Subject: A cart that washes out box trailers by itself

Hello,

We run wash stations for food hauliers. Today a man walks into each trailer with a lance, which is slow, slippery work. We want a self-driven wash cart that runs in from the rear doors, washes floor, walls and roof, and backs out again. We'd build 24 a year for our own stations.

The trailers are up to 16 m long, 2.5 m wide and 2.6 m high inside. Nothing may be fitted to them, and drivers won't park them dead straight. A trailer should take no more than 5 minutes, in and out. Between trailers the cart waits on a stand 2.2 m long, under a hood 1.2 m above its floor. It should weigh no more than 180 kg.

Each station has water at 83 bar and 90 L/min, with surges to 130 bar, on a G3/4 connection. It also has 24 V, air at 6 bar, and 460 V three-phase, enough for 370 W of shaft power. Lines trailed behind the cart will drag with about 200 N. If it dies inside, we must be able to haul it out with a rope at 900 N.

It will be wet all day, with alkaline detergent, so electrical parts need IP66. Nobody is in the trailer while it runs, but there must be a stop on the cart as well as ours at the station.

We'd like to stay under 14,000 dollars each, parts and labour. Our workshop does general metal fabrication, machining, plastics work and 3D printing, and we have outside suppliers for castings, mouldings, coatings and standard components.

Regards,
Station engineering

The designer's answer:

**How much water, and where**

The pump settles the layout first. An arch of nozzles round the trailer's section would be 2.5 + 2 x 2.6 = 7.7 m long. At a pitch of 218 mm that is 35 nozzles, and at 4.5 L/min each they take 158 L/min against the 90 available. So I wash the floor from low bars and leave walls and roof to one rotating head.

Each bar carries ten nozzles along its length and one in each end elbow, aimed at the corner of floor and wall: 12 x 4.5 = 54 L/min. The head takes 22. One bar and the head make 76 L/min. Both bars would make 130, so each gets its own valve. I want two bars because the one that trails rinses the wheel tracks: the rear bar on the way in, the front bar on the way out.

The bars are DN 25 pipe, 33.7 x 2.6 mm, in 316. At the 130 bar surge the hoop stress is 13 x 28.5 / (2 x 2.6) = 71 MPa, before the effect of the nozzle holes, which their welded bosses stiffen.

**Keeping straight without steering**

A motor on each side could steer the cart. A second gearmotor adds 18 kg and needs a second inverter and wall sensing, which the price doesn't favour. The trailer already has two straight walls, so I let them steer: four free-turning 508 mm wheels lie flat at the corners, 519 mm above the floor. Over their tyres the cart is 2134 mm wide and 1968 mm long. That leaves 366 mm in a 2.5 m trailer, so it follows one wall at a time.

The wall then has to skid the road tyres. Adding up the pieces gives about 156 kg, so with friction of 0.65 the side force is 0.65 x 156 x 9.81 = 995 N. I rate each guide wheel at 1000 N. Its arm is 40 mm square tube with a 3 mm wall, overhanging its strut by 507 mm. That gives 507 N m on a section modulus of about 4800 mm³, or 105 MPa. The struts stand on doublers welded along the rail's corners, so their moment goes into the rail's top and bottom walls and not into a thin flat.

**Driving and getting out again**

The tethers drag with 200 N and rolling takes perhaps 45 N. On a 406 mm wheel that is 245 x 0.203 = 50 N m. A battery would avoid the power cable, but the water hose trails anyway, and charging contacts would live in the spray. I use the station's three-phase: a 370 W stainless washdown motor on an 80:1 worm gearbox, which gives 92 N m rated and 150 N m peak. Its hollow shaft sits directly on the rear axle, with no coupling or motor mount to align. The worm locks, so there is no brake.

Full speed is 1750 / 80 = 22 rpm, or 0.47 m/s. An inverter at the station slows it to about 0.13 m/s for washing, so 32 m takes 246 s.

One size 40 stainless chain drives the front axle. The front tyres slip at about 0.65 x 765 N x 0.203 m = 101 N m, which is 2.5 kN on the 40.6 mm sprocket radius; the chain's working load is 2.6 kN. The axles are 25.4 mm bar. Counting only the 21.8 mm circle left beside a keyway, 150 N m gives 74 MPa.

Whoever reaches for the stop on the cart is near the chain while it runs, so a fixed guard shuts in chain, sprockets and idler: a hood above and a trough below, each held to the right side rail by two nuts. In 1 mm stainless sheet the two would weigh 4.7 kg and take the guide wheels' load to 1014 N. I have them welded from 3 mm polypropylene, which comes to 1.6 kg and stands the detergent. The hood clears the idler at its highest. The trough leaves 23 mm for the chain to sag and drains through 6 mm holes.

The plate that stops the gearbox from turning also carries the towing eye. The eye is 235 mm above the floor, close to axle height. The strain wire to which the tethers are bound hooks in there too, so a snag can't rear the cart up.

**Aiming the front bar**

At the nose wall the front jets must reach past the guide wheels, and on the way out they should sweep the dirt toward the doors. A fixed bar can't do both. The whole pipe therefore turns in split acetal blocks, pushed by a 25 mm air cylinder with 100 mm of stroke on an 83 mm lever. That swings the jets from 47 degrees ahead of plumb to 33 behind. Fully forward, their centre line meets the floor 70 mm beyond the guide tyres, so it strikes the wall just above the corner.

The cylinder's leverage is poorest at that end, 38 mm, and it still gives 245 x 0.038 = 9 N m. Friction in the blocks needs about 1 N m; the hose's stiffness has the rest. An electric actuator would need sealing, and the air is already there for the valves. The rear bar is the same pipe in tighter blocks, set by hand within 45 degrees each way.

**A frame for 24 carts a year**

Painted mild steel is cheaper to buy, but every chip and seam would rust under detergent. I take 304 throughout the frame, TIG-welded and passivated. The price rules out tooling, so nearly everything is 50.8 mm square tube sawn to a list, with flat or folded laser-cut plate. The wall is 2 mm in the side rails, where the bearings bolt on, 1.6 mm in most cross members and 1.2 mm in posts and cage rails. Sleeves through the rails stop the bearing bolts from crushing them. The side rails stay open at their ends and drain; posts are capped.

The cage's top is 703 mm above the floor at the rear, where it carries valves and turret, and falls to 484 mm at the nose, which has to support little more than the tilt cylinder, the wall sensor and thin lines. The turret is one folded 4 mm plate. It lifts the head clear, so its upright fan passes over the tethers, and its flange shelters the water and power connections. The highest point is about 1030 mm.

Motor, gearbox, pillow blocks, wheels, chain, valves, head and cylinder are bought. Turned parts come from plain bar or tube. The manifold is milled from 316 bar, and the valves bolt to its face with O-rings, so they stand upright without pipe threads to clock.

**Lines, assembly and service**

The 460 V cable runs in one length from the supply socket's sealed housing to the motor, with no joint between. A separate lead carries 24 V and signals. A clamp under the turret flange keeps any pull left in the power tether off its plug. Water hoses are 12 mm bore, rated 210 bar.

The torque plate is threaded onto the rear cross member before the chassis is closed. After welding, each axle is built on the bench with its bearings and lifted under the rails; then come idler, chain, guard and wheels. Four nuts release a road wheel. With the guard's hood off, the idler can be raised by 70 mm to take up the chain.

**Check against the brief**

- Trailer width: met, 2134 mm in 2500.
- Trailers parked askew: nothing is fitted to them, but steering by the walls is to be tested. Guide wheels and chain have little in hand above a friction of 0.65, so a dry floor should be wetted first. The front bar can do that on the way in, tilted forward, if the rear bar stays shut meanwhile.
- Stand and hood: met, 1968 mm long on 2200 and about 1030 mm high under 1200.
- Time: met by speed, 4.1 of the 5 minutes for 16 m each way. How clean it all comes out is to be tested. Washing the walls over their full height is missed: the head's fan starts 5 degrees above level, so from just above the floor corner to about 1.1 m the walls are rinsed only by what runs down. Each side needs one more fan nozzle, upright and 80 degrees wide: set back to the cage's side, 1.07 - 0.47 = 0.6 m from the nearer wall, it spans 2 x 0.6 x tan 40 = 1.0 m. How much of the band the guide arm hides has to be worked out. The nose wall has the same gap. Tilted 20 degrees above level, the front bar's jets would pass under the guide wheels, meet the wall 1.1 m up from (1.1 - 0.29) / tan 20 = 2.2 m away, and sweep down it as the cart drives in. That takes a swing of 33 + 90 + 20 = 143 degrees; the present cylinder and lever give 80, and whether others can reach it has to be checked.
- Mass: met at about 156 kg by adding up, which leaves 24 kg for the parts still to be added. My own target was 135 kg, so the first cart must be weighed.
- Water: 76 of 90 L/min, or 76 + 2 x 4.5 = 85 with the wall nozzles, met. The 130 bar surge is to be proved by a pressure test.
- Supply: met, 460 V and a 370 W motor, 24 V, 6 bar air and a G3/4 inlet.
- Tether drag: met by the drive, with 453 N at the tyres at rated torque. The 245 N needed takes a friction of 245 / 1530 = 0.16, so grip on a soaped floor is to be tested.
- Hauling out: missed on a dry floor and not shown on a wet one, whose friction has to be measured. The eye is rated 900 N. The locked wheels must skid. Above a friction of about 0.5 that loads the gearbox beyond its 150 N m peak, and above about 0.6 it takes more than 900 N, so a dry floor has to be wetted first. To haul it out dry, the rear axle needs a clutch that frees it from the gearbox, so that the wheels roll; this costs the plain hollow-shaft mounting.
- IP66: to be tested. Motor, boxes and stop button are bought to IP66. For the supply socket, plugs and air valves IP67 alone wouldn't cover jets, so they are ordered to both IP66 and IP67.
- Stops: met, one on the cart, in the same safety loop as the station's.
- Price: not costed; parts and labour have to be added up against the 14,000 dollars before release. One motor, wall guidance, stock tube and no tooling serve it.

The weak spots are my own choices. Guide wheels and chain have only 5 N and about 0.1 kN in hand, and the litre of water in a working bar already takes 7 N. With the weight of the clutch and the other parts to come, their loads have to be worked out again. At the full 180 kg they would be 0.65 x 180 x 9.81 = 1148 N and 2.9 kN, so the guide wheels and arms need a higher rating and the chain a larger size. Its maker must also confirm the working load, as 2.6 kN is high for stainless size 40. The gearbox and valve actuators are painted aluminium, so chipped paint must be mended before detergent gets at it. The hose ends are plated mild steel and will rust, so they have to be ordered in stainless instead. The junction box and stop box are polycarbonate, which alkali attacks; they must become stainless.

The model that follows still lacks the wall nozzles, the front bar's higher swing and the clutch, which do what you asked for. It also lacks the stronger guide wheels, arms and chain, and the stainless boxes and hose ends. Please don't release it for building before all of these are in.

design.py (build123d, millimetres) builds the pieces and their assembly, and ends with product, the parts list, where each made piece names the folder of its shop programs. Its other words: bodies: what moves as one, the first standing still; joins: how the copies of a body hold; joints: a tree, each at 0 in the pose drawn; stops: copies that meet at the end of a range; loops: pins that close a linkage; couples: gears, screws, belts and cables; rolls: how it runs on the floor; cables: drawn only; order: each copy with the way it comes from, and how far; show: about six seconds of the product at work; along: threaded on before the wire is fixed; carries: the load of its use; yearly: how many are made in a year; spec: the ratings, loads, sizes and flows of such a product; drives: what moves each axis; unit: two parts of one bought reducer or screw. Part 1 of 4:

FILE: design.py
"""Trailer washout robot: a welded stainless cart that drives into a box trailer, guided by its walls, and sprays it clean."""

import math

from build123d import *


# ---------------------------------------------------------------- stock
TUBE, TUBE_WALL, TUBE_R = 50.8, 1.6, 3.5  # 2 in square tube
RAIL_WALL, RAIL_R = 2, 4  # heavier where the bearings bolt on
LIGHT_WALL = 1.2  # posts and rails of the cage
ARM, ARM_WALL, ARM_R = 40, 3, 4.5  # bears 1000 N at a guide wheel
SUPPORT, SUPPORT_WALL, SUPPORT_R = 25.4, 3, 4
THIN, SHEET, PLATE, THICK, HEAVY = 2, 3, 4, 6, 8
CAP_T = THIN
SHEET_R, PLATE_R = 4, 6  # inside bend radii
CLEAR = {4: 4.5, 6: 6.6, 8: 9, 10: 11}  # clearance holes by screw
G18, G14, G38, G12, G34 = (9.728, 0.907), (13.157, 1.337), (16.662, 1.337), (20.955, 1.814), (26.441, 1.814)  # ISO 228 pipe threads G1/8 to G3/4: diameter, pitch
WELD_ROOM, BORE_LEAD = 5, 1  # beside a seam, for its bead; chamfer at the mouth of a bore

# ---------------------------------------------------------------- running gear
ROAD_D, ROAD_W, ROAD_X, ROAD_SPOKES = 406, 90, 712, 6
ROAD_RIM_D, ROAD_HUB_W = 320, 50
AXLE_D, AXLE_Y, AXLE_Z = 25.4, 436.5, ROAD_D / 2
AXLE_CHAMFER = 1.5
BORE = 25.43  # slip fit on 1 in h9 bar
PILLOW_H, PILLOW_PITCH, PILLOW_FOOT, PILLOW_SLOT = 36.5, 105, 15, (19, 13)  # UCP205-16
INSERT_OUT, INSERT_IN, INSERT_D = 14.3, 19.8, 34  # UC205-16 inner ring, each side of the ball track
KEY, KEY_FLOOR, KEYWAY_TOP = 6.35, 9.1, 15.6  # ANSI B17.1 1/4 in key
KEY_L, SHORT_KEY_L = 40, 22
HUB_FLANGE_D, HUB_FLANGE_T, HUB_D, HUB_PCD, HUB_BOLTS = 90, 10, 44, 70, 4
HUB_X = ROAD_X - ROAD_HUB_W / 2 - HUB_FLANGE_T
HUB_L = HUB_FLANGE_T + ROAD_HUB_W
AXLE_END, AXLE_TAP = HUB_X + HUB_L + 0.3, 26  # the end washer seats on the axle; the bearing insert sets the hub's end float
END_WASHER_D = 42
SPACER_D, SPACER_WALL = 32, 3
PITCH, LINKS, ROLLER_D, CHAIN_W, LINK_H, LINK_T = 12.7, 158, 7.92, 7.95, 11.6, 1.5  # ANSI 40 chain
TEETH, IDLER_TEETH, TOOTH_W, CHAIN_X = 20, 17, 7.2, 500
SPROCKET_HUB_D, SPROCKET_L = 67, 25  # 40B20
IDLER_W, IDLER_BORE_D, IDLER_POST_D, IDLER_POST_CHAMFER, IDLER_TAP = 18, 22, 25, 2, 24
IDLER_DROP, IDLER_DOWN, IDLER_UP = 6, 10, 70  # below the rail's middle, which leaves the chain slack; its travel takes up more than a pair of links
IDLER_STUD_Y, IDLER_FOOT_L, SLIDE_W, SLIDE_HEAD, SLIDE_HEEL = 32, 96, 92, 14, 20
GUARD_T, GUARD_X, GUARD_OUT, GUARD_Y, GUARD_FLOOR = 3, 475, 598, 496, 131  # chain guard: sheet, inner and outer face, half length, underside
GUARD_LAP, GUARD_PLAY, GUARD_HOLE, GUARD_STUD_Y, GUARD_DRAIN = 15, 0.5, 30, 345, 6
GUARD_RIDGE = [(-GUARD_Y, 0), (-325, 0), (-30, 84), (30, 84), (325, 0), (GUARD_Y, 0)]  # underside of its roof above the rail; clears the chain with the idler at its highest
GEAR_X, GEAR_W, GEAR_CENTRES, GEAR_HALF, GEAR_RATIO = -15, 103, 63, 72, 80  # size 63 worm gearbox
GEAR_BOLT, GEAR_HUB_D, GEAR_HUB_L, WORM_D = 51, 45, 112, 30
MOTOR_D, MOTOR_FOOT, MOTOR_H, MOTOR_COVER = 160, 95, 275, 55  # its foot stands so far above the axle
COVER_SCREWS, COVER_SCREW_TURN, COVER_DISH_D = 3, -70, 96
CONDUIT, CONDUIT_Z, CONDUIT_LID = (72, 76, 88), 274, 12
STATOR_D, ROTOR_D, STACK_Z, STACK_L = 126, 70, 150, 100
ENCODER_D, ENCODER_H, END_SHIELD = 58, 20, 40

# ---------------------------------------------------------------- chassis and cage
CHASSIS_X, CHASSIS_Y = 635, 609.6  # half width, half length
RAIL_X, END_Y = CHASSIS_X - TUBE / 2, CHASSIS_Y - TUBE / 2
RAIL_BOTTOM = AXLE_Z + PILLOW_H
RAIL_Z, DECK = RAIL_BOTTOM + TUBE / 2, RAIL_BOTTOM + TUBE
SLEEVE_D, SLEEVE_WALL, SLEEVE_HOLE = 16, 2.5, 16.2  # keeps the bearing bolts from crushing the rail
BOLT_YS = [s * AXLE_Y + t * PILLOW_PITCH / 2 for s in (-1, 1) for t in (-1, 1)]
NOSE_X, CAGE_X, MID_Y = 292.1, 444.5, 228.6  # post centres
NOSE_TOP, CAGE_TOP, SHELF_Z = 484, 703, 549
LOW_Z, TOP_Z = DECK + TUBE / 2, CAGE_TOP - TUBE / 2
RUN, SPREAD, RISE = END_Y + MID_Y - TUBE, CAGE_X - NOSE_X, CAGE_TOP - NOSE_TOP
SLOPE_CROSS_Y = -343
GUIDE_X, GUIDE_Y, ARM_TOP, ARM_OVERHANG = 813, 730, 474, 32
ARM_BOTTOM, IDLER_Z = ARM_TOP - ARM, RAIL_Z - IDLER_DROP
STRUT_Y, STRUT_FOOT, LEDGE_W, LEDGE_OUT = 217, 38, 76, 8  # STRUT_Y: inner faces of the outrigger's struts
STRUT_X, DOUBLER_L = CHASSIS_X + PLATE, 70  # each strut stands on a doubler
WEB_FOOT, WEB_ANGLE, WEB_L, WEB_LIP = 10, 51, 150, 22
TURRET_FOOT, TURRET_LAP, TURRET_W, TURRET_H, TURRET_DEPTH, TURRET_END_W = 440, 25, 320, 227, 142, 266
TURRET_TOP = CAGE_TOP + TURRET_H
PORT_X, PORT_Y, PORT_D, AIR_PORT = 76, 108, 30, (-24, 56)  # holes in the turret's flange, from the plate's face
GLAND_Z, AIR_PORT_D, PANEL_PLAY = 890, 16, 0.5
TETHER_HOLE = 20 + PANEL_PLAY  # M20 cable gland
SOCKET_LUG, SOCKET_LUG_R = 4, 12.5  # keeps the supply socket from turning
GRIP_AT, GRIP, GRIP_STUD = (29, 126), (34, 30, 27), 10  # tether clamp under the flange, DIN 3015 size 1
TURRET_HOLES = [(PORT_X, PORT_Y, PORT_D + PANEL_PLAY), (-PORT_X, PORT_Y, PORT_D + PANEL_PLAY), (*AIR_PORT, AIR_PORT_D + PANEL_PLAY)]
HOOD_W, HOOD_DEPTH, HOOD_TAIL_W, SENSOR_Z, SENSOR_D = 262, 54, 60, 212, 18
TORQUE_FRONT, TORQUE_DROP = 34, 66  # torque plate: its front edge behind, its foot below the axle
TORQUE_BAND, TOW_EYE, TOW_EYE_D = 12, (200, 32), 20  # its ring round the cross member; the eye, behind and above the axle

# ---------------------------------------------------------------- guide wheels
GUIDE_D, GUIDE_W, GUIDE_SPOKES, GUIDE_HUB_W = 508, 44, 7, 70
GUIDE_RIM_R, GUIDE_RIM_IN, GUIDE_WINDOW_R, GUIDE_RING_D = 219, 200, 181, 90
GUIDE_TURNS = {(1, -1): 50, (-1, -1): 20, (1, 1): 23, (-1, 1): 16}
BEARING_BORE, BEARING_D, BEARING_W, BEARING_RING_D, BEARING_PRESS = 20, 42, 12, 27, 0.1  # 6004-2RS
SHOULDER_D, SHOULDER_H, SPINDLE_HOLE, SPINDLE_TAP = 26, 10, 20.2, 22
GUIDE_SPACER_D, GUIDE_SPACER_WALL, SEAT_PLAY = 25, 2, 0.25  # the upper seat is deeper, so that the cap can't preload the bearings
HUB_CAP_D, HUB_CAP_H, HUB_CAP_NOSE, HUB_CAP_CHAMFER = 40, 13, 2, 1.5
GUIDE_Z = ARM_TOP + SHOULDER_H + GUIDE_HUB_W / 2

# ---------------------------------------------------------------- spray bars
PIPE_D, PIPE_WALL = 33.7, 2.6  # DN 25 pipe, ISO 1127
BAR_Y, BAR_END, BAR_Z = 744, 842, DECK
NOZZLE_PITCH, END_NOZZLE_X, JET = 218, 808, 28  # JET: degrees from plumb
NOZZLE_XS = sorted([(k - 3.5) * NOZZLE_PITCH for k in range(8)] + [-END_NOZZLE_X, END_NOZZLE_X])
BOSS_D, BOSS_L, BOSS_FOOT, BOSS_HOLE, BOSS_TAP = 15, 24, 12, 15.2, 11
SOCKET_L, SOCKET_SPIGOT, SOCKET_SPIGOT_D, SOCKET_CHAMFER = 20, 4, 28.2, 2
BLOCK_X, BLOCK_L, BLOCK_W, BLOCK_BOLT = 221, 124, 25, 45
BEARING_HALF_BORE, CLAMP_GAP, COUNTERBORE_D, COUNTERBORE = 34.3, 1, 17, 10
TEE_RUN, TEE_BRANCH, TEE_BELLY_D, ELBOW_R, ELBOW_LEG = 38, 45, 37, 38, 20
THRUST_D, BAR_PLAY = 42, 0.3  # a collar on each side of one block locates a bar
TEE_X = BLOCK_X + BLOCK_W / 2 + WELD_ROOM + TEE_RUN
FEED_H = TEE_BRANCH + ELBOW_LEG + ELBOW_R
SUPPORT_L, GUSSET_L = BAR_Y + BLOCK_L / 2 + 4 - CHASSIS_Y, 66
AIM, STUD_D, STUD_L, STUD_DROP, COLLAR_EAR_R = 45, 10, 22, DECK - RAIL_BOTTOM - SUPPORT / 2, 46  # stop of the rear bar
LEVER_LEAN, LEVER_L, LEVER_HOLES = 31, 139, (83, 103, 123)
LEVER_ROOT_R, LEVER_TIP_R, LEVER_BORE = 26, 11, 34.1
PIN_D, PIN_HOLE, PIN_GRIP, PIN_HEAD_D, PIN_HEAD_H, PIN_GROOVE_D, PIN_GROOVE_W, PIN_TIP = 10, 10.3, 21.6, 15, 3, 8, 1.05, 3  # groove for DIN 6799 8
CYLINDER_X, TAIL_Y, TAIL_Z, TAIL_EYE, LUG_R, LUG_PLAY = -237, -310, 427, 12, 14, 0.5
BARREL_D, BARREL_L, PISTON_D, ROD_D, STROKE, STROKE_OUT = 32, 250, 25, 10, 100, 17
EYE_L, EYE_D, EYE_T, EYE_BALL_D, EYE_BALL_W, EYE_THREAD = 43, 28, 10.5, 19, 14, 20  # rod eye ISO 8139, M10 x 1.25
HOSE_D, HOSE_END_L, AIR_D, TETHER_D, MOTOR_CABLE_D, SIGNAL_D = 21, 72, 8, 11, 9, 5  # water hose: SAE 100R17, DN 12, 210 bar, least bend radius 90

# ---------------------------------------------------------------- valve shelf
SHELF_X0, SHELF_Y0, SHELF_Y1, SHELF_LIP, SHELF_BOTTOM, SHELF_WEB_X1 = 105, 272, 433, 20, 378, 400
SHELF_X1, RELIEF, WEB_FACE = CAGE_X + 22, 4, SHELF_Y1 - SHEET
SHELF_WEB = [(SHELF_X0, SHELF_BOTTOM), (SHELF_WEB_X1, SHELF_BOTTOM), (SHELF_WEB_X1, SHELF_Z - 75, 20), (SHELF_X1, SHELF_Z - SHELF_LIP)]  # its lower edge: x, z, radius; it runs on under the cage's side
VALVE_XS, VALVE_Y, VALVE_Z = (175, 345), 345, 412
VALVE_HALF, BALL_D, VALVE_BORE, STEM_D, STEM_SQUARE = 36, 28, 12, 10, 7
ACTUATOR_D, ACTUATOR_L, ACTUATOR_Z, INDICATOR_D, INDICATOR_HOLE = 90, 96, 76, 38, 42
VALVE_FLANGE, VALVE_SCREW, VALVE_TAP, VALVE_PORT_D, VALVE_PILOT = (72, 8, 44), (28, 15), 14, 16, 3
SEAL_D, SEAL_CORD, SEAL_GROOVE = 20, 2.5, (3.3, 1.9)  # O-ring in the valve's flange; width and depth of its groove
MANIFOLD_X0, MANIFOLD_L, MANIFOLD_T, MANIFOLD_H, MANIFOLD_DROP = 135, 250, 34, 50, 28
GALLERY_D, PORT_CORE, PORT_DEPTH, PORT_TAP = 15, 19.25, 20, 14
FEED_XS, FEED_HOLE, MANIFOLD_BOLT_XS, MANIFOLD_BOLT_DROP, MANIFOLD_TAP = (250, 298), 35, VALVE_XS, 19, 16
BANK_X, BANK_Z, BANK, BANK_BOLT, BANK_PORT_D, BANK_PORT_Z = 260, 495, (60, 40, 84), (12, 32), 18, 13  # air valve bank
BOX_X, BOX_Z, BOX, BOX_WALL, LID_T, GASKET_T = 170, 494, (130, 96, 70), 3, 4, 1.5  # junction box
BOX_POST, BOX_BOLT, BOX_GLANDS = (57, 40), 20, (34, 10, -12, -34)
STOP_Z, STOP_BOX, STOP_POST, STOP_LUG, STOP_GLAND_Z = 648, (64, 64, 44), 25, 41, 31  # stop button's box, behind the left rear post
BOARD, BOARD_CORNER, BOARD_T, BOARD_HOLE, BOARD_HOLE_D, BOARD_LIFT = (94, 68), 2, 1.6, (42, 29), 3.2, 12
HEADERS = {"J1": (24, -13), "J2": (-4, -13), "J3": (-25, -13), "J4": (-22, 26)}  # station, sensor, valves, stop button
HEAD_BODY_D, HEAD_BODY_L, HEAD_PORT_DROP, HEAD_STEM_D, HEAD_NUT_H = 58, 196, 174, G12[0], 14

MIN = (Align.CENTER, Align.CENTER, Align.MIN)
SUB = Mode.SUBTRACT


def sin(a):
    return math.sin(math.radians(a))


def cos(a):
    return math.cos(math.radians(a))


def aim(at, z, x=None):
    """The place at a point whose z axis (and x axis) point the given ways."""
    return Plane(at, x_dir=x, z_dir=z).location


def disc(d, z0, z1, mode=Mode.ADD, on=Location()):
    """A round feature from z0 to z1 along the z axis of a place."""
    with Locations(on * Pos(0, 0, min(z0, z1))):
        Cylinder(d / 2, abs(z1 - z0), align=MIN, mode=mode)


def hexagon(flats, z0, z1, mode=Mode.ADD, on=Location()):
    with BuildSketch(Plane(on * Pos(0, 0, z0))) as outline:
        RegularPolygon(flats / 2, 6, major_radius=False)
    extrude(outline.sketch, z1 - z0, mode=mode)


def brick(x, y, z, mode=Mode.ADD):
    """A block between two x, two y and two z."""
    with Locations((sum(x) / 2, sum(y) / 2, sum(z) / 2)):
        Box(abs(x[1] - x[0]), abs(y[1] - y[0]), abs(z[1] - z[0]), mode=mode)


def polygon(points):
    """A face from its corners; a third number rounds that corner."""
    with BuildSketch() as outline:
        with BuildLine():
            Polyline(*[p[:2] for p in points], close=True)
        make_face()
        for p in points:
            if len(p) > 2:
                fillet(outline.vertices().sort_by_distance(p[:2])[0], p[2])
    return outline.sketch


def turned(points, mode=Mode.ADD):
    """Revolves an outline of (radius, z) about z."""
    revolve(Plane.XZ * polygon(points), Axis.Z, mode=mode)


def lead_in(d, z, into):
    """Chamfers the mouth of a bore on the z axis; into: the way of the bore from there."""
    turned([(0, z), (d / 2 + BORE_LEAD, z), (d / 2, z + into * BORE_LEAD), (0, z + into * BORE_LEAD)], SUB)


def bend(at, along, x, radius, thickness, length):
    """A right-angle bend in sheet about an axis from a point; it fills the quadrant between x and along-cross-x."""
    with BuildSketch(Plane(at, x_dir=x, z_dir=along)) as section:
        Circle(radius + thickness)
        Circle(radius, mode=SUB)
        Rectangle(2 * (radius + thickness), 2 * (radius + thickness), align=Align.MIN, mode=Mode.INTERSECT)
    extrude(section.sketch, length)


def box_section(length, size=TUBE, wall=TUBE_WALL, r=TUBE_R, start=(0, 0, 1), end=(0, 0, 1)):
    """Square tube along z from 0; start and end are the normals of its saw cuts."""
    with BuildSketch(Plane.XY.offset(-size)) as section:
        RectangleRounded(size, size, r)
        RectangleRounded(size - 2 * wall, size - 2 * wall, r - wall, mode=SUB)
    extrude(section.sketch, length + 2 * size)
    split(bisect_by=Plane((0, 0, 0), z_dir=start), keep=Keep.TOP)
    split(bisect_by=Plane((0, 0, length), z_dir=end), keep=Keep.BOTTOM)


def seen_from(place, way):
    """A direction of the product in a piece's own axes."""
    plane = Plane(place)
    return tuple(Vector(way).dot(axis) for axis in (plane.x_dir, plane.y_dir, plane.z_dir))


X, Y, Z = Vector(1, 0, 0), Vector(0, 1, 0), Vector(0, 0, 1)
ALONG_X, ALONG_Y = aim((0, 0, 0), X, Y), aim((0, 0, 0), Y, Z)
SIDES = (1, -1)


# ================================================================ chassis and cage
def slant_place(side, z, rise):
    """Where a rail lies that runs from a front post to a middle post."""
    return aim((side * NOSE_X, TUBE / 2 - END_Y, z), (side * SPREAD, RUN, rise), (RUN, -side * SPREAD, 0))


SLOPE_L, SLANT_L = math.hypot(RUN, SPREAD, RISE), math.hypot(RUN, SPREAD)
SLOPE_Z = NOSE_TOP - TUBE / 2 * SLOPE_L / SLANT_L
SLOPE_PLACE = {s: slant_place(s, SLOPE_Z, RISE) for s in SIDES}
SLOPE_SHARE = (SLOPE_CROSS_Y + END_Y - TUBE / 2) / RUN
SLOPE_CROSS_X, SLOPE_CROSS_Z = NOSE_X + SPREAD * SLOPE_SHARE - TUBE / 2 * SLANT_L / RUN, SLOPE_Z + RISE * SLOPE_SHARE
SLOPE_CROSS_PLACE = aim((-SLOPE_CROSS_X, SLOPE_CROSS_Y, SLOPE_CROSS_Z), X, (0, RUN, RISE))
RAIL, LIGHT = dict(wall=RAIL_WALL, r=RAIL_R), dict(wall=LIGHT_WALL)
CUTS = {  # the cutting list of square tube
    "Side rail": dict(length=2 * CHASSIS_Y, **RAIL),
    "Chassis cross": dict(length=2 * (CHASSIS_X - TUBE)),
    "Front post": dict(length=NOSE_TOP - CAP_T - DECK, **LIGHT),
    "Middle post": dict(length=CAGE_TOP - 2 * CAP_T - DECK, **LIGHT),
    "Rear post": dict(length=CAGE_TOP - CAP_T - DECK, **LIGHT),
    "Nose cross": dict(length=2 * NOSE_X - TUBE, **LIGHT),
    "Cage cross": dict(length=2 * CAGE_X - TUBE),
    "Cage side": dict(length=END_Y - MID_Y - TUBE, **LIGHT),
    "Lower rail": dict(length=SLANT_L, start=seen_from(slant_place(1, 0, 0), Y), end=seen_from(slant_place(1, 0, 0), Y), **LIGHT),
    "Right sloping rail": dict(length=SLOPE_L, start=seen_from(SLOPE_PLACE[1], Y), end=seen_from(SLOPE_PLACE[1], Y), **LIGHT),
    "Left sloping rail": dict(length=SLOPE_L, start=seen_from(SLOPE_PLACE[-1], Y), end=seen_from(SLOPE_PLACE[-1], Y), **LIGHT),
    "Sloping cross": dict(length=2 * SLOPE_CROSS_X, start=seen_from(SLOPE_CROSS_PLACE, (RUN, SPREAD, 0)), end=seen_from(SLOPE_CROSS_PLACE, (RUN, -SPREAD, 0))),
    "Guide arm": dict(length=2 * (GUIDE_Y + ARM_OVERHANG), size=ARM, wall=ARM_WALL, r=ARM_R),
    "Bar support": dict(length=SUPPORT_L, size=SUPPORT, wall=SUPPORT_WALL, r=SUPPORT_R),
}
CROSS_HOLES = {  # through both walls along x: diameter, places along the tube
    "Side rail": (SLEEVE_HOLE, [CHASSIS_Y + y for y in BOLT_YS]),
    "Guide arm": (SPINDLE_HOLE, [ARM_OVERHANG, ARM_OVERHANG + 2 * GUIDE_Y]),
    "Bar support": (CLEAR[8], [BAR_Y - CHASSIS_Y + s * BLOCK_BOLT for s in SIDES]),
}


def member(name):
    with BuildPart() as part:
        box_section(**CUTS[name])
        d, places = CROSS_HOLES.get(name, (0, []))
        for z in places:
            disc(d, -TUBE, TUBE, SUB, Pos(0, 0, z) * ALONG_X)
    return part.part


def make_side_rail():
    """Its ends stay open and drain."""
    return member("Side rail")


def make_chassis_cross():
    return member("Chassis cross")


def make_front_post():
    return member("Front post")


def make_middle_post():
    return member("Middle post")


def make_rear_post():
    return member("Rear post")


def make_nose_cross():
    return member("Nose cross")


def make_cage_cross():
    return member("Cage cross")


def make_cage_side():
    return member("Cage side")


def make_lower_rail():
    return member("Lower rail")


def make_right_sloping_rail():
    return member("Right sloping rail")


def make_left_sloping_rail():
    return member("Left sloping rail")


def make_sloping_cross():
    return member("Sloping cross")


def make_guide_arm():
    return member("Guide arm")


def make_bar_support():
    return member("Bar support")


def sleeve(d, wall, length):
    with BuildPart() as part:
        disc(d, 0, length)
        disc(d - 2 * wall, 0, length, SUB)
    return part.part


def make_crush_sleeve():
    return sleeve(SLEEVE_D, SLEEVE_WALL, TUBE)


def tube_cap(size, r):
    with BuildPart() as part:
        with BuildSketch():
            RectangleRounded(size, size, r)
        extrude(amount=CAP_T)
    return part.part


def make_post_cap():
    return tube_cap(TUBE, TUBE_R)


def make_arm_cap():
    return tube_cap(ARM, ARM_R)


def make_strut():
    """Rises from its doubler on the rail's outer face to a notch that takes the guide arm."""
    seat, reach = ARM_BOTTOM - RAIL_BOTTOM, GUIDE_X - STRUT_X
    with BuildPart() as part:
        extrude(polygon([(0, 0), (STRUT_FOOT, 0, 10), (reach + LEDGE_OUT, seat - 2 * PLATE, 5), (reach + LEDGE_OUT, seat), (reach - ARM / 2, seat), (reach - ARM / 2, seat + ARM - ARM_R),
                         (reach - ARM / 2 - THICK, seat + ARM - ARM_R), (0, TUBE)]), THICK, dir=Z)
    return part.part


def pad(length, height):
    with BuildPart() as part:
        with BuildSketch():
            RectangleRounded(length, height, 5)
        extrude(amount=PLATE)
    return part.part


def make_strut_doubler():
    """Welded along the rail's corners, so that the strut's moment goes into its top and bottom walls"""
    return pad(DOUBLER_L, TUBE)


def make_ledge():
    with BuildPart() as part:
        Box(LEDGE_W, 2 * STRUT_Y, PLATE, align=(Align.MAX, Align.CENTER, Align.MIN))
    return part.part


def make_outrigger_web():
    """Lies between the struts, its top edge folded level; water drains between its foot and the rail."""
    lip, out, heel = Vector(cos(WEB_ANGLE), -sin(WEB_ANGLE)), Vector(sin(WEB_ANGLE), cos(WEB_ANGLE)), THIN * math.tan(math.radians(WEB_ANGLE / 2))
    tip = Vector(WEB_L, 0) + lip * WEB_LIP
    with BuildPart() as part:
        extrude(Plane.XZ * polygon([(0, 0), (WEB_L, 0, SHEET_R), tuple(tip)[:2], tuple(tip + out * THIN)[:2], (WEB_L + heel, THIN, SHEET_R + THIN), (0, THIN)]), STRUT_Y, both=True)
    return part.part


def gusset(top):
    """Ties a bar support to the upper corner of the member behind it."""
    height = top - TUBE_R - RAIL_BOTTOM - SUPPORT
    with BuildPart() as part:
        extrude(polygon([(0, 0), (GUSSET_L, 0), (GUSSET_L, 5), (5, height), (0, height)]), SHEET, dir=Z)
    return part.part


def make_gusset():
    return gusset(DECK + TUBE)


def make_rear_gusset():
    """On the rear supports"""
    return gusset(DECK)


def tether_hole():
    """With a keyway at its top for the socket's lug"""
    with BuildSketch() as outline:
        Circle(TETHER_HOLE / 2)
        Rectangle(SOCKET_LUG + PANEL_PLAY, SOCKET_LUG_R + PANEL_PLAY, align=(Align.CENTER, Align.MIN))
    return outline.sketch


def make_turret():
    """Stands on the back of the cage; its flange carries the head, the water inlet and the air inlet. Origin: middle of its face, level with the cage's top."""
    edge, knee = PLATE_R + PLATE, TURRET_H - PLATE_R - PLATE
    with BuildPart() as part:
        extrude(Plane.XZ * polygon([(-TURRET_FOOT / 2, -TURRET_LAP, 3), (TURRET_FOOT / 2, -TURRET_LAP, 3), (TURRET_W / 2, knee), (-TURRET_W / 2, knee)]), PLATE, dir=Y)
        bend((-TURRET_W / 2, edge, knee), X, Z, PLATE_R, PLATE, TURRET_W)
        extrude(Plane.XY.offset(TURRET_H) * polygon([(-TURRET_W / 2, edge), (TURRET_W / 2, edge), (TURRET_END_W / 2, TURRET_DEPTH, 6), (-TURRET_END_W / 2, TURRET_DEPTH, 6)]), PLATE, dir=-Z)
        for x, y, d in TURRET_HOLES:
            disc(d, knee, TURRET_H, SUB, Pos(x, y))
        extrude(Plane.XZ * Pos(0, GLAND_Z - CAGE_TOP) * tether_hole(), PLATE, dir=Y, mode=SUB)
    return part.part


SHELF_HOLES = [  # in the web: x, z, diameter
    *[(x, VALVE_Z, FEED_HOLE) for x in FEED_XS],
    *[(x, VALVE_Z - MANIFOLD_BOLT_DROP, CLEAR[8]) for x in MANIFOLD_BOLT_XS],
    *[(BANK_X + s * BANK_BOLT[0], BANK_Z + s * BANK_BOLT[1], CLEAR[4]) for s in SIDES],
    *[(BANK_X, BANK_Z + s * BANK_PORT_Z, BANK_PORT_D) for s in SIDES],
    *[(BOX_X + s * BOX_BOLT, BOX_Z, CLEAR[4]) for s in SIDES],
]


def make_valve_shelf():
    """A channel with a short lip in front and a deep web behind. Origin: the product's, at the height of its top."""
    edge = SHEET_R + SHEET
    with BuildPart() as part:
        brick((SHELF_X0, SHELF_X1), (SHELF_Y0 + edge, SHELF_Y1 - edge), (-SHEET, 0))
        bend((SHELF_X0, SHELF_Y0 + edge, -edge), X, Z, SHEET_R, SHEET, SHELF_WEB_X1 - SHELF_X0)
        bend((SHELF_X0, SHELF_Y1 - edge, -edge), X, Y, SHEET_R, SHEET, SHELF_X1 - SHELF_X0)
        brick((SHELF_X0, SHELF_WEB_X1), (SHELF_Y0, SHELF_Y0 + SHEET), (-SHELF_LIP, -edge))
        extrude(Plane.XZ.offset(-WEB_FACE) * polygon([*[(x, z - SHELF_Z, *r) for x, z, *r in SHELF_WEB], (SHELF_X1, -edge), (SHELF_X0, -edge)]), SHEET, dir=Y)
        with Locations((SHELF_WEB_X1 + RELIEF / 2, SHELF_Y0 + edge, 0)):  # bend relief
            Box(RELIEF, 2 * RELIEF, 4 * SHEET, mode=SUB)
        for x in VALVE_XS:
            disc(INDICATOR_HOLE, -SHEET, 0, SUB, Pos(x, VALVE_Y))
        for x, z, d in SHELF_HOLES:
            disc(d, WEB_FACE, SHELF_Y1, SUB, Pos(x, 0, z - SHELF_Z) * ALONG_Y)
    return part.part


HOOD_DROP = DECK + TUBE + SHEET - SENSOR_Z
HOOD_LAP, HOOD_SKIRT, HOOD_TAIL = 8, 40, 22


def make_sensor_hood():
    """Lies on the lower nose member and hangs the wall sensor below the chassis. Origin: middle of its top, over that member's rear face."""
    edge = SHEET_R + SHEET
    half = [(HOOD_W / 2, -edge), (HOOD_W / 2, -HOOD_SKIRT, 5), (HOOD_TAIL_W / 2, -HOOD_DROP - HOOD_TAIL, 5)]  # tail
    with BuildPart() as part:
        brick((-HOOD_W / 2, HOOD_W / 2), (-HOOD_LAP, HOOD_DEPTH - edge), (-SHEET, 0))
        bend((-HOOD_W / 2, HOOD_DEPTH - edge, -edge), X, Y, SHEET_R, SHEET, HOOD_W)
        extrude(Plane.XZ.offset(-HOOD_DEPTH) * polygon(half + [(-p[0], *p[1:]) for p in half[::-1]]), SHEET, dir=-Y)
        disc(SENSOR_D + PANEL_PLAY, 0, HOOD_DEPTH, SUB, Pos(0, 0, -HOOD_DROP) * ALONG_Y)
    return part.part


def make_torque_plate():
    """Keeps the gearbox from turning with the axle, and is welded all round the rear cross member. Its eye takes the tethers' strain wire,
    so that a snag pulls at the height of the axle and can't rear the cart, and a rope to drag it out by. Origin on the axle"""
    front, top, (eye_x, eye_y), boss = CHASSIS_Y - TUBE - AXLE_Y, PILLOW_H + TUBE + TORQUE_BAND, TOW_EYE, TOW_EYE_D / 2 + TORQUE_BAND
    with BuildPart() as part:
        extrude(polygon([(TORQUE_FRONT, -TORQUE_DROP, 8), (GEAR_HALF, -TORQUE_DROP, 8), (front, eye_y - boss, 20), (eye_x + boss, eye_y - boss, 20), (eye_x + boss, eye_y + boss, 20),
                         (front + TUBE + TORQUE_BAND, top, 12), (front - TORQUE_BAND, top, 12), (TORQUE_FRONT, TORQUE_DROP + 2, 8)]), PLATE, dir=Z)
        with BuildSketch():
            with Locations((front + TUBE / 2, PILLOW_H + TUBE / 2)):
                RectangleRounded(TUBE + 0.3, TUBE + 0.3, TUBE_R)
            with Locations(TOW_EYE):
                Circle(TOW_EYE_D / 2)
            with Locations(*[(GEAR_BOLT, s * GEAR_BOLT) for s in SIDES]):
                Circle(CLEAR[8] / 2)
        extrude(amount=PLATE, mode=SUB)
    return part.part


def make_cylinder_lug():
    """One cheek of the fork under the sloping cross member; origin on the pin."""
    middle = Vector(SLOPE_CROSS_Y - TAIL_Y, SLOPE_CROSS_Z - TAIL_Z)
    up_slope = Vector(RUN, RISE).normalized()
    under = middle + Vector(up_slope.Y, -up_slope.X) * TUBE / 2
    front, back = (under + up_slope * s * (TUBE / 2 - TUBE_R - 2) for s in (-1, 1))
    with BuildPart() as part:
        extrude(polygon([(-LUG_R, -LUG_R, 10), (LUG_R, -LUG_R, 10), (LUG_R, LUG_R, 20), (back.X, back.Y), (front.X, front.Y), (-LUG_R, LUG_R, 20)]), PLATE, dir=Z)
        disc(PIN_HOLE, 0, PLATE, SUB)
    return part.part


# ================================================================ guide wheels
JOURNAL_L = GUIDE_HUB_W - 1  # the cap clamps the inner rings, not the spindle


def make_spindle():
    """Welded through the arm; origin on the arm's top. Journal for two 6004 bearings."""
    top, r = SHOULDER_H + JOURNAL_L, BEARING_BORE / 2
    with BuildPart() as part:
        turned([(0, -ARM), (r - 0.5, -ARM), (r, 0.5 - ARM), (r, 0), (SHOULDER_D / 2, 0), (SHOULDER_D / 2, SHOULDER_H), (r, SHOULDER_H), (r, top - 1), (r - 1, top), (0, top)])
        disc(8, top - SPINDLE_TAP, top, SUB)
        disc(6.8, top - SPINDLE_TAP - 5, top, SUB)
    return part.part


def make_bearing_spacer():
    return sleeve(GUIDE_SPACER_D, GUIDE_SPACER_WALL, GUIDE_HUB_W - 2 * BEARING_W)


def make_hub_cap():
    r = HUB_CAP_D / 2
    with BuildPart() as part:
        turned([(CLEAR[8] / 2, 0), (SHOULDER_D / 2, 0), (SHOULDER_D / 2, HUB_CAP_NOSE), (r, HUB_CAP_NOSE), (r, HUB_CAP_H - HUB_CAP_CHAMFER), (r - HUB_CAP_CHAMFER, HUB_CAP_H), (CLEAR[8] / 2, HUB_CAP_H)])
    return part.part


def make_guide_wheel():
    """Moulded centre: a thin web with seven windows, and two ribs on each spoke that meet at the rim. Its shoulder is shut in between the two bearings."""
    half, ring, rib, web, step = GUIDE_HUB_W / 2, GUIDE_RING_D / 2, 4, 2.5, 360 / GUIDE_SPOKES
    with BuildPart() as ribs:
        for s in SIDES:
            extrude(polygon([(ring - 6, s * 13), (GUIDE_RIM_IN + 2, s * 0.5), (GUIDE_RIM_IN + 2, s * (0.5 + rib)), (ring - 6, s * (13 + rib))]), half, both=True)
        extrude(Plane.XZ * polygon([(0, 3 - half), (ring, 3 - half), (GUIDE_RIM_R, -11), (GUIDE_RIM_R, 11), (ring, half - 3), (0, half - 3)]), ring, both=True, mode=Mode.INTERSECT)
        with Locations(Rot(0, 0, step / 2) * Pos(ring / 2 + 10.5, 0)):  # inside the hub's ring
            Box(ring - 25, 3, GUIDE_HUB_W - 6)
    with BuildSketch() as windows:
        Circle(GUIDE_WINDOW_R)
        with PolarLocations(0, GUIDE_SPOKES):
            Polygon((0, -28), (GUIDE_RIM_IN, -14), (GUIDE_RIM_IN, 14), (0, 28), align=None, mode=SUB)
        fillet([v for v in windows.vertices() if Vector(v).length > 2 * ring], 16)
        fillet([v for v in windows.vertices() if Vector(v).length < 2 * ring], 10)
    seat, boss = (BEARING_D - BEARING_PRESS) / 2, BEARING_D / 2 + 5
    upper = [(seat - 2.5, half - BEARING_W), (seat, half - BEARING_W), (seat, half), (boss, half), (boss, web), (ring - rib, web), (ring - rib, half - 1), (ring, half - 1), (ring, web),
             (GUIDE_RIM_IN, web), (GUIDE_RIM_IN, 15, 2), (GUIDE_RIM_IN + 9, 15), (GUIDE_RIM_IN + 12, 19, 2), (GUIDE_RIM_R, 19)]
    with BuildPart() as part:
        turned(upper + [(p[0], -p[1], *p[2:]) for p in upper[::-1]])
        extrude(windows.sketch, half, both=True, mode=SUB)
        with PolarLocations(0, GUIDE_SPOKES):
            add(ribs.part)
        disc(2 * seat, half - BEARING_W - SEAT_PLAY, half, SUB)
    return part.part


def tread(r, grooves):
    """The crown of a ribbed tyre, from -z to +z."""
    return [p for z in grooves for p in [(r, z - 1), (r - 1.5, z - 0.6), (r - 1.5, z + 0.6), (r, z + 1)]]


def make_guide_tyre():
    r, w = GUIDE_D / 2, GUIDE_W / 2
    with BuildPart() as part:
        turned([(GUIDE_RIM_R, 3 - w), (GUIDE_RIM_R + 8, -w, 15), (r, -w, 10), *tread(r, (-9, -3, 3, 9)), (r, w, 10), (GUIDE_RIM_R + 8, w, 15), (GUIDE_RIM_R, w - 3)])
    return part.part


def make_bearing_inner_ring():
    return sleeve(BEARING_RING_D, (BEARING_RING_D - BEARING_BORE) / 2, BEARING_W)


def make_bearing_outer_ring():
    return sleeve(BEARING_D, (BEARING_D - BEARING_RING_D) / 2 - 0.1, BEARING_W)


# ================================================================ axles and drive (own axes: z along the axle, x toward the keys)
HUB_KEY_X, SPROCKET_KEY_X = HUB_X + HUB_L / 2 - 4, CHAIN_X - TOOTH_W / 2 + SPROCKET_L / 2
FRONT_KEYS = [(HUB_KEY_X, KEY_L), (-HUB_KEY_X, KEY_L), (SPROCKET_KEY_X, SHORT_KEY_L)]
REAR_KEYS = FRONT_KEYS + [(GEAR_X, KEY_L)]
AXLE_SPACER_X, SPROCKET_BACK = RAIL_X + INSERT_OUT, SPROCKET_L - TOOTH_W / 2
SPROCKET_SPACER_L = RAIL_X - INSERT_IN - CHAIN_X - SPROCKET_BACK


def axle(keys):
    with BuildPart() as part:
        disc(AXLE_D, -AXLE_END, AXLE_END)
        chamfer(part.edges().filter_by(GeomType.CIRCLE), AXLE_CHAMFER)
        with BuildSketch(Plane.YZ.offset(KEY_FLOOR)):
            for z, length in keys:
                with Locations((0, z)):
                    SlotOverall(length, KEY, rotation=90)
        extrude(amount=KEY, mode=SUB)
        for s in SIDES:
            disc(10, s * AXLE_END, s * (AXLE_END - AXLE_TAP), SUB)
            disc(8.5, s * AXLE_END, s * (AXLE_END - AXLE_TAP - 6), SUB)
    return part.part


def make_front_axle():
    return axle(FRONT_KEYS)


def make_rear_axle():
    return axle(REAR_KEYS)


def key(length):
    with BuildPart() as part:
        with BuildSketch(Plane.YZ.offset(KEY_FLOOR)):
            SlotOverall(length - 0.1, KEY - 0.02, rotation=90)
        extrude(amount=KEY)
    return part.part


def make_key():
    return key(KEY_L)


def make_short_key():
    return key(SHORT_KEY_L)


def keyed_bore(z0, z1):
    disc(BORE, z0, z1, SUB)
    brick((0, KEYWAY_TOP), (-KEY / 2, KEY / 2), (z0, z1), SUB)
    lead_in(BORE, z0, 1)
    lead_in(BORE, z1, -1)


HUB_BOLT_PLACES = [Rot(0, 0, 45 + k * 360 / HUB_BOLTS) * Pos(HUB_PCD / 2, 0) for k in range(HUB_BOLTS)]


def make_drive_hub():
    r, flange, bore = HUB_D / 2, HUB_FLANGE_D / 2, BORE / 2
    with BuildPart() as part:
        turned([(bore + 0.5, 0), (flange - 0.5, 0), (flange, 0.5), (flange, HUB_FLANGE_T), (r, HUB_FLANGE_T), (r, HUB_L - 1), (r - 1, HUB_L), (bore + 0.5, HUB_L), (bore, HUB_L - 0.5), (bore, 0.5)])
        brick((0, KEYWAY_TOP), (-KEY / 2, KEY / 2), (0, HUB_L), SUB)
        for place in HUB_BOLT_PLACES:
            disc(8, 0, HUB_FLANGE_T, SUB, place)
    return part.part


def make_axle_spacer():
    return sleeve(SPACER_D, SPACER_WALL, HUB_X - AXLE_SPACER_X)


def make_sprocket_spacer():
    """Between the sprocket's hub and the bearing insert; it sets the chain's line"""
    return sleeve(SPACER_D, SPACER_WALL, SPROCKET_SPACER_L)


def make_end_washer():
    return sleeve(END_WASHER_D, (END_WASHER_D - CLEAR[10]) / 2, THICK)


def make_road_wheel():
    half, rim = ROAD_HUB_W / 2, ROAD_RIM_D / 2
    with BuildSketch() as windows:
        Circle(rim - 16)
        Circle(58, mode=SUB)
        with PolarLocations(rim / 2, ROAD_SPOKES, start_angle=8):
            Rectangle(rim, 28, mode=SUB)
        fillet(windows.vertices(), 8)
    with BuildPart() as part:
        turned([(HUB_D / 2 + 0.1, -half), (54, -half), (64, -17), (rim - 16, -17), (rim - 6, -34), (rim, -34), (rim, 34), (rim - 6, 34), (rim - 16, 17), (64, 17), (54, half), (HUB_D / 2 + 0.1, half)])
        extrude(windows.sketch, ROAD_W, both=True, mode=SUB)
        for place in HUB_BOLT_PLACES:
            disc(CLEAR[8], -half, half, SUB, place)
    return part.part


def make_road_tyre():
    r, w, rim = ROAD_D / 2, ROAD_W / 2, ROAD_RIM_D / 2
    with BuildPart() as part:
        turned([(rim, -34), (rim + 8, -w, 10), (r, -w, 26), *tread(r, (-15, -5, 5, 15)), (r, w, 26), (rim + 8, w, 10), (rim, 34)])
    return part.part


def make_pillow_block():
    """Housing with its outer ring; the foot is toward +y, and its slots set the axle square."""
    with BuildPart() as part:
        with BuildSketch(Plane.XZ.offset(-PILLOW_H)):
            RectangleRounded(140, 38, 8)
            with Locations(*[(s * PILLOW_PITCH / 2, 0) for s in SIDES]):
                SlotOverall(*PILLOW_SLOT, mode=SUB)
        extrude(amount=PILLOW_FOOT)
        with BuildSketch():
            Circle(35)
            Polygon((-35, 0), (35, 0), (39, PILLOW_H - 2), (-39, PILLOW_H - 2), align=None)
        extrude(amount=12, both=True)
        disc(INSERT_D + 0.1, -20, 20, SUB)
        for s in SIDES:
            disc(52, s * 8.5, s * 12, SUB)
    return part.part


INSERT_SCREW = aim((0, 0, -16), -X)


def make_pillow_insert():
    with BuildPart() as part:
        disc(INSERT_D, -INSERT_IN, INSERT_OUT)
        disc(BORE, -INSERT_IN, INSERT_OUT, SUB)
        chamfer(part.edges().filter_by(GeomType.CIRCLE).sort_by(SortBy.RADIUS)[:2], BORE_LEAD / 2)
        disc(6, 0, INSERT_D, SUB, INSERT_SCREW)
    return part.part


def pitch_radius(teeth):
    return PITCH / 2 / sin(180 / teeth)


def toothed_disc(teeth):
    """ANSI 40 teeth, with a gap on +x."""
    seat = ROLLER_D / 2 + 0.2
    with BuildSketch() as outline:
        Circle(pitch_radius(teeth) + 3.3)
        with PolarLocations(pitch_radius(teeth), teeth):
            Circle(seat, mode=SUB)
            Polygon((-1, -seat + 0.15), (6, -7.2), (6, 7.2), (-1, seat - 0.15), align=None, mode=SUB)
    extrude(outline.sketch, TOOTH_W / 2, both=True)


SPROCKET_SCREW_Z = 14


def make_sprocket():
    with BuildPart() as part:
        toothed_disc(TEETH)
        disc(SPROCKET_HUB_D, 0, SPROCKET_BACK)
        keyed_bore(-TOOTH_W / 2, SPROCKET_BACK)
        disc(6, 0, SPROCKET_HUB_D, SUB, Pos(0, 0, SPROCKET_SCREW_Z) * ALONG_Y)
    return part.part


def make_idler_sprocket():
    with BuildPart() as part:
        toothed_disc(IDLER_TEETH)
        disc(42, -6, 6)
        disc(IDLER_BORE_D + 0.1, -6, 6, SUB)
    return part.part


def make_idler_ring():
    return sleeve(IDLER_BORE_D, (IDLER_BORE_D - 10.1) / 2, IDLER_W)


IDLER_FOOT_X = CHASSIS_X - TUBE - PLATE
IDLER_POST_L = IDLER_FOOT_X - HEAVY - CHAIN_X - IDLER_W / 2


def make_idler_foot():
    """Carries the slide's two studs and spreads their load to the corners of the rail"""
    return pad(IDLER_FOOT_L, TUBE - 2 * RAIL_R)


def make_idler_slide():
    """The idler's post is welded to its origin; it is raised to take up the chain, and two nuts clamp it"""
    top, bottom = IDLER_DROP + IDLER_DOWN, IDLER_DROP - IDLER_UP
    with BuildPart() as part:
        with BuildSketch():
            with Locations((0, (top + SLIDE_HEAD + bottom - SLIDE_HEEL) / 2)):
                RectangleRounded(SLIDE_W, top - bottom + SLIDE_HEAD + SLIDE_HEEL, 6)
            with Locations(*[(s * IDLER_STUD_Y, (top + bottom) / 2) for s in SIDES]):
                SlotCenterToCenter(top - bottom, CLEAR[8], rotation=90, mode=SUB)
        extrude(amount=HEAVY)
    return part.part


def make_idler_post():
    r = IDLER_POST_D / 2
    with BuildPart() as part:
        turned([(0, 0), (r, 0), (r, IDLER_POST_L - IDLER_POST_CHAMFER), (r - IDLER_POST_CHAMFER, IDLER_POST_L), (0, IDLER_POST_L)])
        disc(10, IDLER_POST_L - IDLER_TAP, IDLER_POST_L, SUB)
        disc(8.5, IDLER_POST_L - IDLER_TAP - 6, IDLER_POST_L, SUB)
    return part.part


def chain_run():
    """The chain's pins in the plane of y and z, and the angle of one pin on the rear sprocket, the idler and the front sprocket."""
    r, small, lift = pitch_radius(TEETH), pitch_radius(IDLER_TEETH), IDLER_Z - AXLE_Z
    centres = math.hypot(AXLE_Y, lift)
    climb = math.degrees(math.atan2(lift, AXLE_Y) - math.asin((r - small) / centres))
    wraps = [(Vector(AXLE_Y, AXLE_Z), TEETH, -90, 90 - climb), (Vector(0, IDLER_Z), IDLER_TEETH, 90 - climb, 90 + climb), (Vector(-AXLE_Y, AXLE_Z), TEETH, 90 + climb, 270)]
    on = lambda wrap, angle: wrap[0] + Vector(cos(angle), sin(angle)) * pitch_radius(wrap[1])
    legs = []
    for wrap, following in zip(wraps, wraps[1:] + wraps[:1]):
        a, b = on(wrap, wrap[3]), on(following, following[2])
        legs += [((wrap[3] - wrap[2]) * wrap[1] / 360, wrap, None), ((b - a).length / PITCH, a, b)]
    pins, angles, stretch, done = [], [], sum(leg[0] for leg in legs) / LINKS, 0
    for pitches, a, b in legs:
        if b is None:
            angles.append(a[2] + (len(pins) * stretch - done) * 360 / a[1])
        while len(pins) < LINKS and (share := (len(pins) * stretch - done) / pitches) < 1:
            pins.append(on(a, a[2] + share * (a[3] - a[2])) if b is None else a + (b - a) * share)
        done += pitches
    return pins, angles


CHAIN_PINS, (REAR_TURN, IDLER_TURN, FRONT_TURN) = chain_run()


def make_chain():
    links = [Pos((a + b) / 2) * Rot(0, 0, math.degrees(math.atan2((b - a).Y, (b - a).X))) for a, b in zip(CHAIN_PINS, CHAIN_PINS[1:] + CHAIN_PINS[:1])]
    with BuildPart() as part:
        for first, inside in ((0, CHAIN_W / 2), (1, CHAIN_W / 2 + LINK_T + 0.1)):
            with BuildSketch(Plane.XY.offset(inside), Plane.XY.offset(-inside - LINK_T)):
                with Locations(*links[first::2]):
                    SlotCenterToCenter(PITCH, LINK_H - first)
            extrude(amount=LINK_T)
        with BuildSketch():
            with Locations(*CHAIN_PINS):
                Circle(ROLLER_D / 2)  # roller, bush and pin as one
        extrude(amount=CHAIN_W / 2 + LINK_T + 0.5, both=True)
    return part.part


def guard_foot(s, x, z):
    """Where a stud on the rail holds the chain guard"""
    brick((x, RAIL_X + 13), (s * GUARD_STUD_Y - 17, s * GUARD_STUD_Y + 17), (z, z + GUARD_T))
    disc(CLEAR[6], z, z + GUARD_T, SUB, Pos(RAIL_X, s * GUARD_STUD_Y))


def make_guard_hood():
    """Upper half of the chain guard, welded from sheet; it lies on the side rail and laps over the trough. Origin: the product's, at the height of the rail's top"""
    foot, middle, crest = AXLE_Z - GUARD_LAP - DECK, AXLE_Z - DECK, [(y, z + GUARD_T) for y, z in GUARD_RIDGE]
    with BuildPart() as part:
        extrude(Plane.YZ.offset(GUARD_X) * polygon([(-GUARD_Y, foot), *crest, (GUARD_Y, foot)]), GUARD_T, dir=X)
        extrude(Plane.YZ.offset(GUARD_X) * polygon(GUARD_RIDGE + crest[::-1]), GUARD_OUT - GUARD_X, dir=X)
        extrude(Plane.YZ.offset(GUARD_OUT - GUARD_T) * polygon([GUARD_RIDGE[1], *crest[1:5], GUARD_RIDGE[4]]), GUARD_T, dir=X)
        for s in SIDES:
            brick((GUARD_X, CHASSIS_X - TUBE - GUARD_PLAY), (s * GUARD_Y, s * (GUARD_Y - GUARD_T)), (foot, GUARD_T))
            guard_foot(s, GUARD_OUT - GUARD_T, 0)
            disc(GUARD_HOLE, GUARD_X, GUARD_X + GUARD_T, SUB, Pos(0, s * AXLE_Y, middle) * ALONG_X)
            brick((GUARD_X, GUARD_X + GUARD_T), (s * AXLE_Y - GUARD_HOLE / 2, s * AXLE_Y + GUARD_HOLE / 2), (foot, middle), SUB)
    return part.part


def make_guard_trough():
    """Lower half of the chain guard; its outer wall reaches up to the side rail. Origin: the product's, at the height of the rail's underside"""
    inside, outside, end = GUARD_X + GUARD_T + GUARD_PLAY, CHASSIS_X - TUBE + GUARD_T + 0.3, GUARD_Y - GUARD_T - GUARD_PLAY
    floor, notch = GUARD_FLOOR - RAIL_BOTTOM, SPACER_D / 2 + 2
    with BuildPart() as part:
        brick((inside, outside), (-end, end), (floor, -PILLOW_H))
        brick((inside + GUARD_T, outside - GUARD_T), (GUARD_T - end, end - GUARD_T), (floor + GUARD_T, 0), SUB)
        brick((outside - GUARD_T, outside), (-end, end), (floor, 0))
        for s in SIDES:
            guard_foot(s, outside - GUARD_T, -GUARD_T)
            disc(GUARD_HOLE, inside, inside + GUARD_T, SUB, Pos(0, s * AXLE_Y, -PILLOW_H) * ALONG_X)
            disc(2 * notch, outside - GUARD_T, outside, SUB, Pos(0, s * AXLE_Y, -PILLOW_H) * ALONG_X)
            brick((outside - GUARD_T, outside), (s * AXLE_Y - notch, s * AXLE_Y + notch), (-PILLOW_H, 0), SUB)
        for y in (-400, -200, 0, 200, 400):
            disc(GUARD_DRAIN, floor, floor + GUARD_T, SUB, Pos((inside + outside) / 2, y))
    return part.part


# The gearmotor's own axes are the product's, from the middle of its hollow shaft.
WORM_AXIS = Pos(0, -GEAR_CENTRES)
GEAR_SCREW_Z = -GEAR_HUB_L / 2 - 6


def make_gearbox():
    with BuildPart() as part:
        with BuildSketch(Plane.YZ):
            with Locations((-15, 0)):
                RectangleRounded(2 * GEAR_HALF + 30, 2 * GEAR_HALF, 12)
        extrude(amount=GEAR_W / 2, both=True)
        disc(76, GEAR_HALF - 5, MOTOR_FOOT, on=WORM_AXIS)
        disc(MOTOR_D, MOTOR_FOOT - 10, MOTOR_FOOT, on=WORM_AXIS)  # IEC 71 B5 flange
        for s in SIDES:
            disc(62, s * GEAR_W / 2, s * (GEAR_W / 2 + 3), on=ALONG_X)
            disc(8, GEAR_W / 2 - 18, GEAR_W / 2, SUB, Pos(0, GEAR_BOLT, s * GEAR_BOLT) * ALONG_X)
        disc(110, -30, 30, SUB, ALONG_X)
        disc(GEAR_HUB_D + 0.1, -GEAR_W, GEAR_W, SUB, ALONG_X)
        disc(WORM_D + 16, -40, 40, SUB, WORM_AXIS)
        disc(20.1, -60, MOTOR_FOOT, SUB, WORM_AXIS)
    return part.part


def make_worm_wheel():
    with BuildPart() as part:
        disc(GEAR_HUB_D, GEAR_SCREW_Z - 6, GEAR_HUB_L / 2)
        disc(2 * GEAR_CENTRES - WORM_D - 1, -14, 14)
        keyed_bore(GEAR_SCREW_Z - 6, GEAR_HUB_L / 2)
        disc(6, 0, GEAR_HUB_D, SUB, Pos(0, 0, GEAR_SCREW_Z) * ALONG_Y)
    return part.part


CONDUIT_X = -MOTOR_D / 2 - 8 - CONDUIT[0] / 2
TERMINALS, LEAD_Z = (24, 28, 64), CONDUIT_Z + 14

def make_motor_case():
    r, top = MOTOR_D / 2, MOTOR_FOOT + MOTOR_H
    seam = top - MOTOR_COVER
    with BuildPart() as part:
        turned([(10.05, MOTOR_FOOT), (r, MOTOR_FOOT), (r, MOTOR_FOOT + 14), (r - 3, MOTOR_FOOT + 17), (r - 3, seam), (r, seam), (r, top, 6), (COVER_DISH_D / 2 + 6, top), (COVER_DISH_D / 2, top - 4), (0, top - 4),
                (0, top - 12), (10.05, top - 12), (10.05, top - END_SHIELD), (STATOR_D / 2, top - END_SHIELD), (STATOR_D / 2, MOTOR_FOOT + 20), (10.05, MOTOR_FOOT + 20)])
        for k in range(COVER_SCREWS):  # heads of the cover's screws
            screw = Pos(0, 0, top - MOTOR_COVER / 2) * Rot(0, 0, COVER_SCREW_TURN + k * 360 / COVER_SCREWS) * ALONG_X
            disc(9, r - 1, r + 2.5, on=screw)
            hexagon(3, r + 0.5, r + 2.5, SUB, screw)
        disc(44, -r - 10, 6 - r, on=Pos(0, 0, CONDUIT_Z) * ALONG_X)
        with BuildSketch(Plane.YZ.offset(CONDUIT_X)):
            with Locations((0, CONDUIT_Z)):
                RectangleRounded(CONDUIT[1], CONDUIT[2], 8)
        extrude(amount=CONDUIT[0] / 2, both=True)
        with BuildSketch(Plane.YZ.offset(CONDUIT_X - CONDUIT[0] / 2 + CONDUIT_LID)):  # seam of the lid
            with Locations((0, CONDUIT_Z)):
                RectangleRounded(CONDUIT[1], CONDUIT[2], 8)
                RectangleRounded(CONDUIT[1] - 2, CONDUIT[2] - 2, 7, mode=SUB)
        extrude(amount=1.5, mode=SUB)
        with Locations((CONDUIT_X, 0, CONDUIT_Z)):
            Box(*(size - 16 for size in CONDUIT), mode=SUB)
        disc(16, 0, CONDUIT[1], SUB, Pos(CONDUIT_X, 0, CONDUIT_Z + 18) * ALONG_Y)
        disc(12, CONDUIT_X - CONDUIT[0], CONDUIT_X, SUB, Pos(0, 0, CONDUIT_Z - 22) * ALONG_X)
        disc(14, CONDUIT_X, -STATOR_D / 4, SUB, Pos(0, 0, LEAD_Z) * ALONG_X)  # for the winding leads
    return part.part


def make_motor_terminals():
    """Stands on the floor of the conduit box: three phases, earth, the thermostat's pair and the encoder's four cores"""
    with BuildPart() as part:
        Box(*TERMINALS, align=MIN)
        with Locations(*[(0, -TERMINALS[1] / 2, TERMINALS[2] * k / 6) for k in range(1, 6)]):
            Box(TERMINALS[0], 12, 2, mode=SUB)
    return part.part


def make_motor_stator():
    with BuildPart() as part:
        disc(STATOR_D, STACK_Z, STACK_Z + STACK_L)
        disc(STATOR_D - 14, STACK_Z - 22, STACK_Z + STACK_L + 22)  # end windings
        disc(ROTOR_D + 0.8, 0, MOTOR_FOOT + MOTOR_H, SUB)
    return part.part


ENCODER_Z = MOTOR_FOOT + MOTOR_H - END_SHIELD - ENCODER_H


def make_motor_encoder():
    """Under the upper end shield, round the shaft"""
    return sleeve(ENCODER_D, (ENCODER_D - 21) / 2, ENCODER_H)


def make_motor_rotor():
    with BuildPart() as part:
        disc(20, -59, MOTOR_FOOT + MOTOR_H - 13)
        disc(WORM_D, -28, 28)
        disc(ROTOR_D, STACK_Z, STACK_Z + STACK_L)
    return part.part


# ================================================================ spray bars (own axes: z along the pipe, x toward the jets)
PIPES = {"Long pipe": (-BAR_END, TEE_X - TEE_RUN), "Short pipe": (TEE_X + TEE_RUN, BAR_END)}
PIPE_BORE = PIPE_D - 2 * PIPE_WALL


def pipe(name):
    z0, z1 = PIPES[name]
    with BuildPart() as part:
        disc(PIPE_D, z0, z1)
        disc(PIPE_BORE, z0, z1, SUB)
        for z in NOZZLE_XS:
            if z0 < z < z1:
                disc(BOSS_HOLE, 0, PIPE_D, SUB, Pos(0, 0, z) * ALONG_X)
    return part.part


def make_long_pipe():
    return pipe("Long pipe")


def make_short_pipe():
    return pipe("Short pipe")


BOSS_DRILL = 8.8


def make_nozzle_boss():
    r = BOSS_D / 2
    with BuildPart() as part:
        turned([(BOSS_DRILL / 2, 0), (r, 0), (r, BOSS_L - 0.5), (r - 0.5, BOSS_L), (BOSS_DRILL / 2, BOSS_L)])
        disc(G18[0], BOSS_L - BOSS_TAP, BOSS_L, SUB)  # G1/8
    return part.part


def make_weld_socket():
    """Closes a pipe's end with a G1/2 port; its spigot centres it in the bore."""
    r, spigot, bore = PIPE_D / 2, SOCKET_SPIGOT_D / 2, G12[0] / 2
    with BuildPart() as part:
        turned([(bore, -SOCKET_SPIGOT), (spigot - 0.5, -SOCKET_SPIGOT), (spigot, 0.5 - SOCKET_SPIGOT), (spigot, 0), (r, 0), (r, SOCKET_L - SOCKET_CHAMFER), (r - SOCKET_CHAMFER, SOCKET_L), (bore, SOCKET_L)])
    return part.part


NOZZLE_THREAD = 7


def fan_nozzle(size, shank, flats, bore, orifice):
    """Its orifice opens into a V slot."""
    r = flats / 2 - 0.5
    with BuildPart() as part:
        disc(size[0], -shank, 0)
        hexagon(flats, 0, 5)
        turned([(0, 5), (r, 5), (r, 11), (r - 1, 12), (0, 12)])
        disc(bore, -shank, 8, SUB)
        disc(orifice, 8, 12, SUB)
        extrude(Plane.XZ * polygon([(0, 9.5), (1.5, 12.5), (-1.5, 12.5)]), flats, both=True, mode=SUB)
    return part.part


def make_nozzle():
    """1/8 BSPT."""
    return fan_nozzle(G18, NOZZLE_THREAD, 13, 5, 0.9)
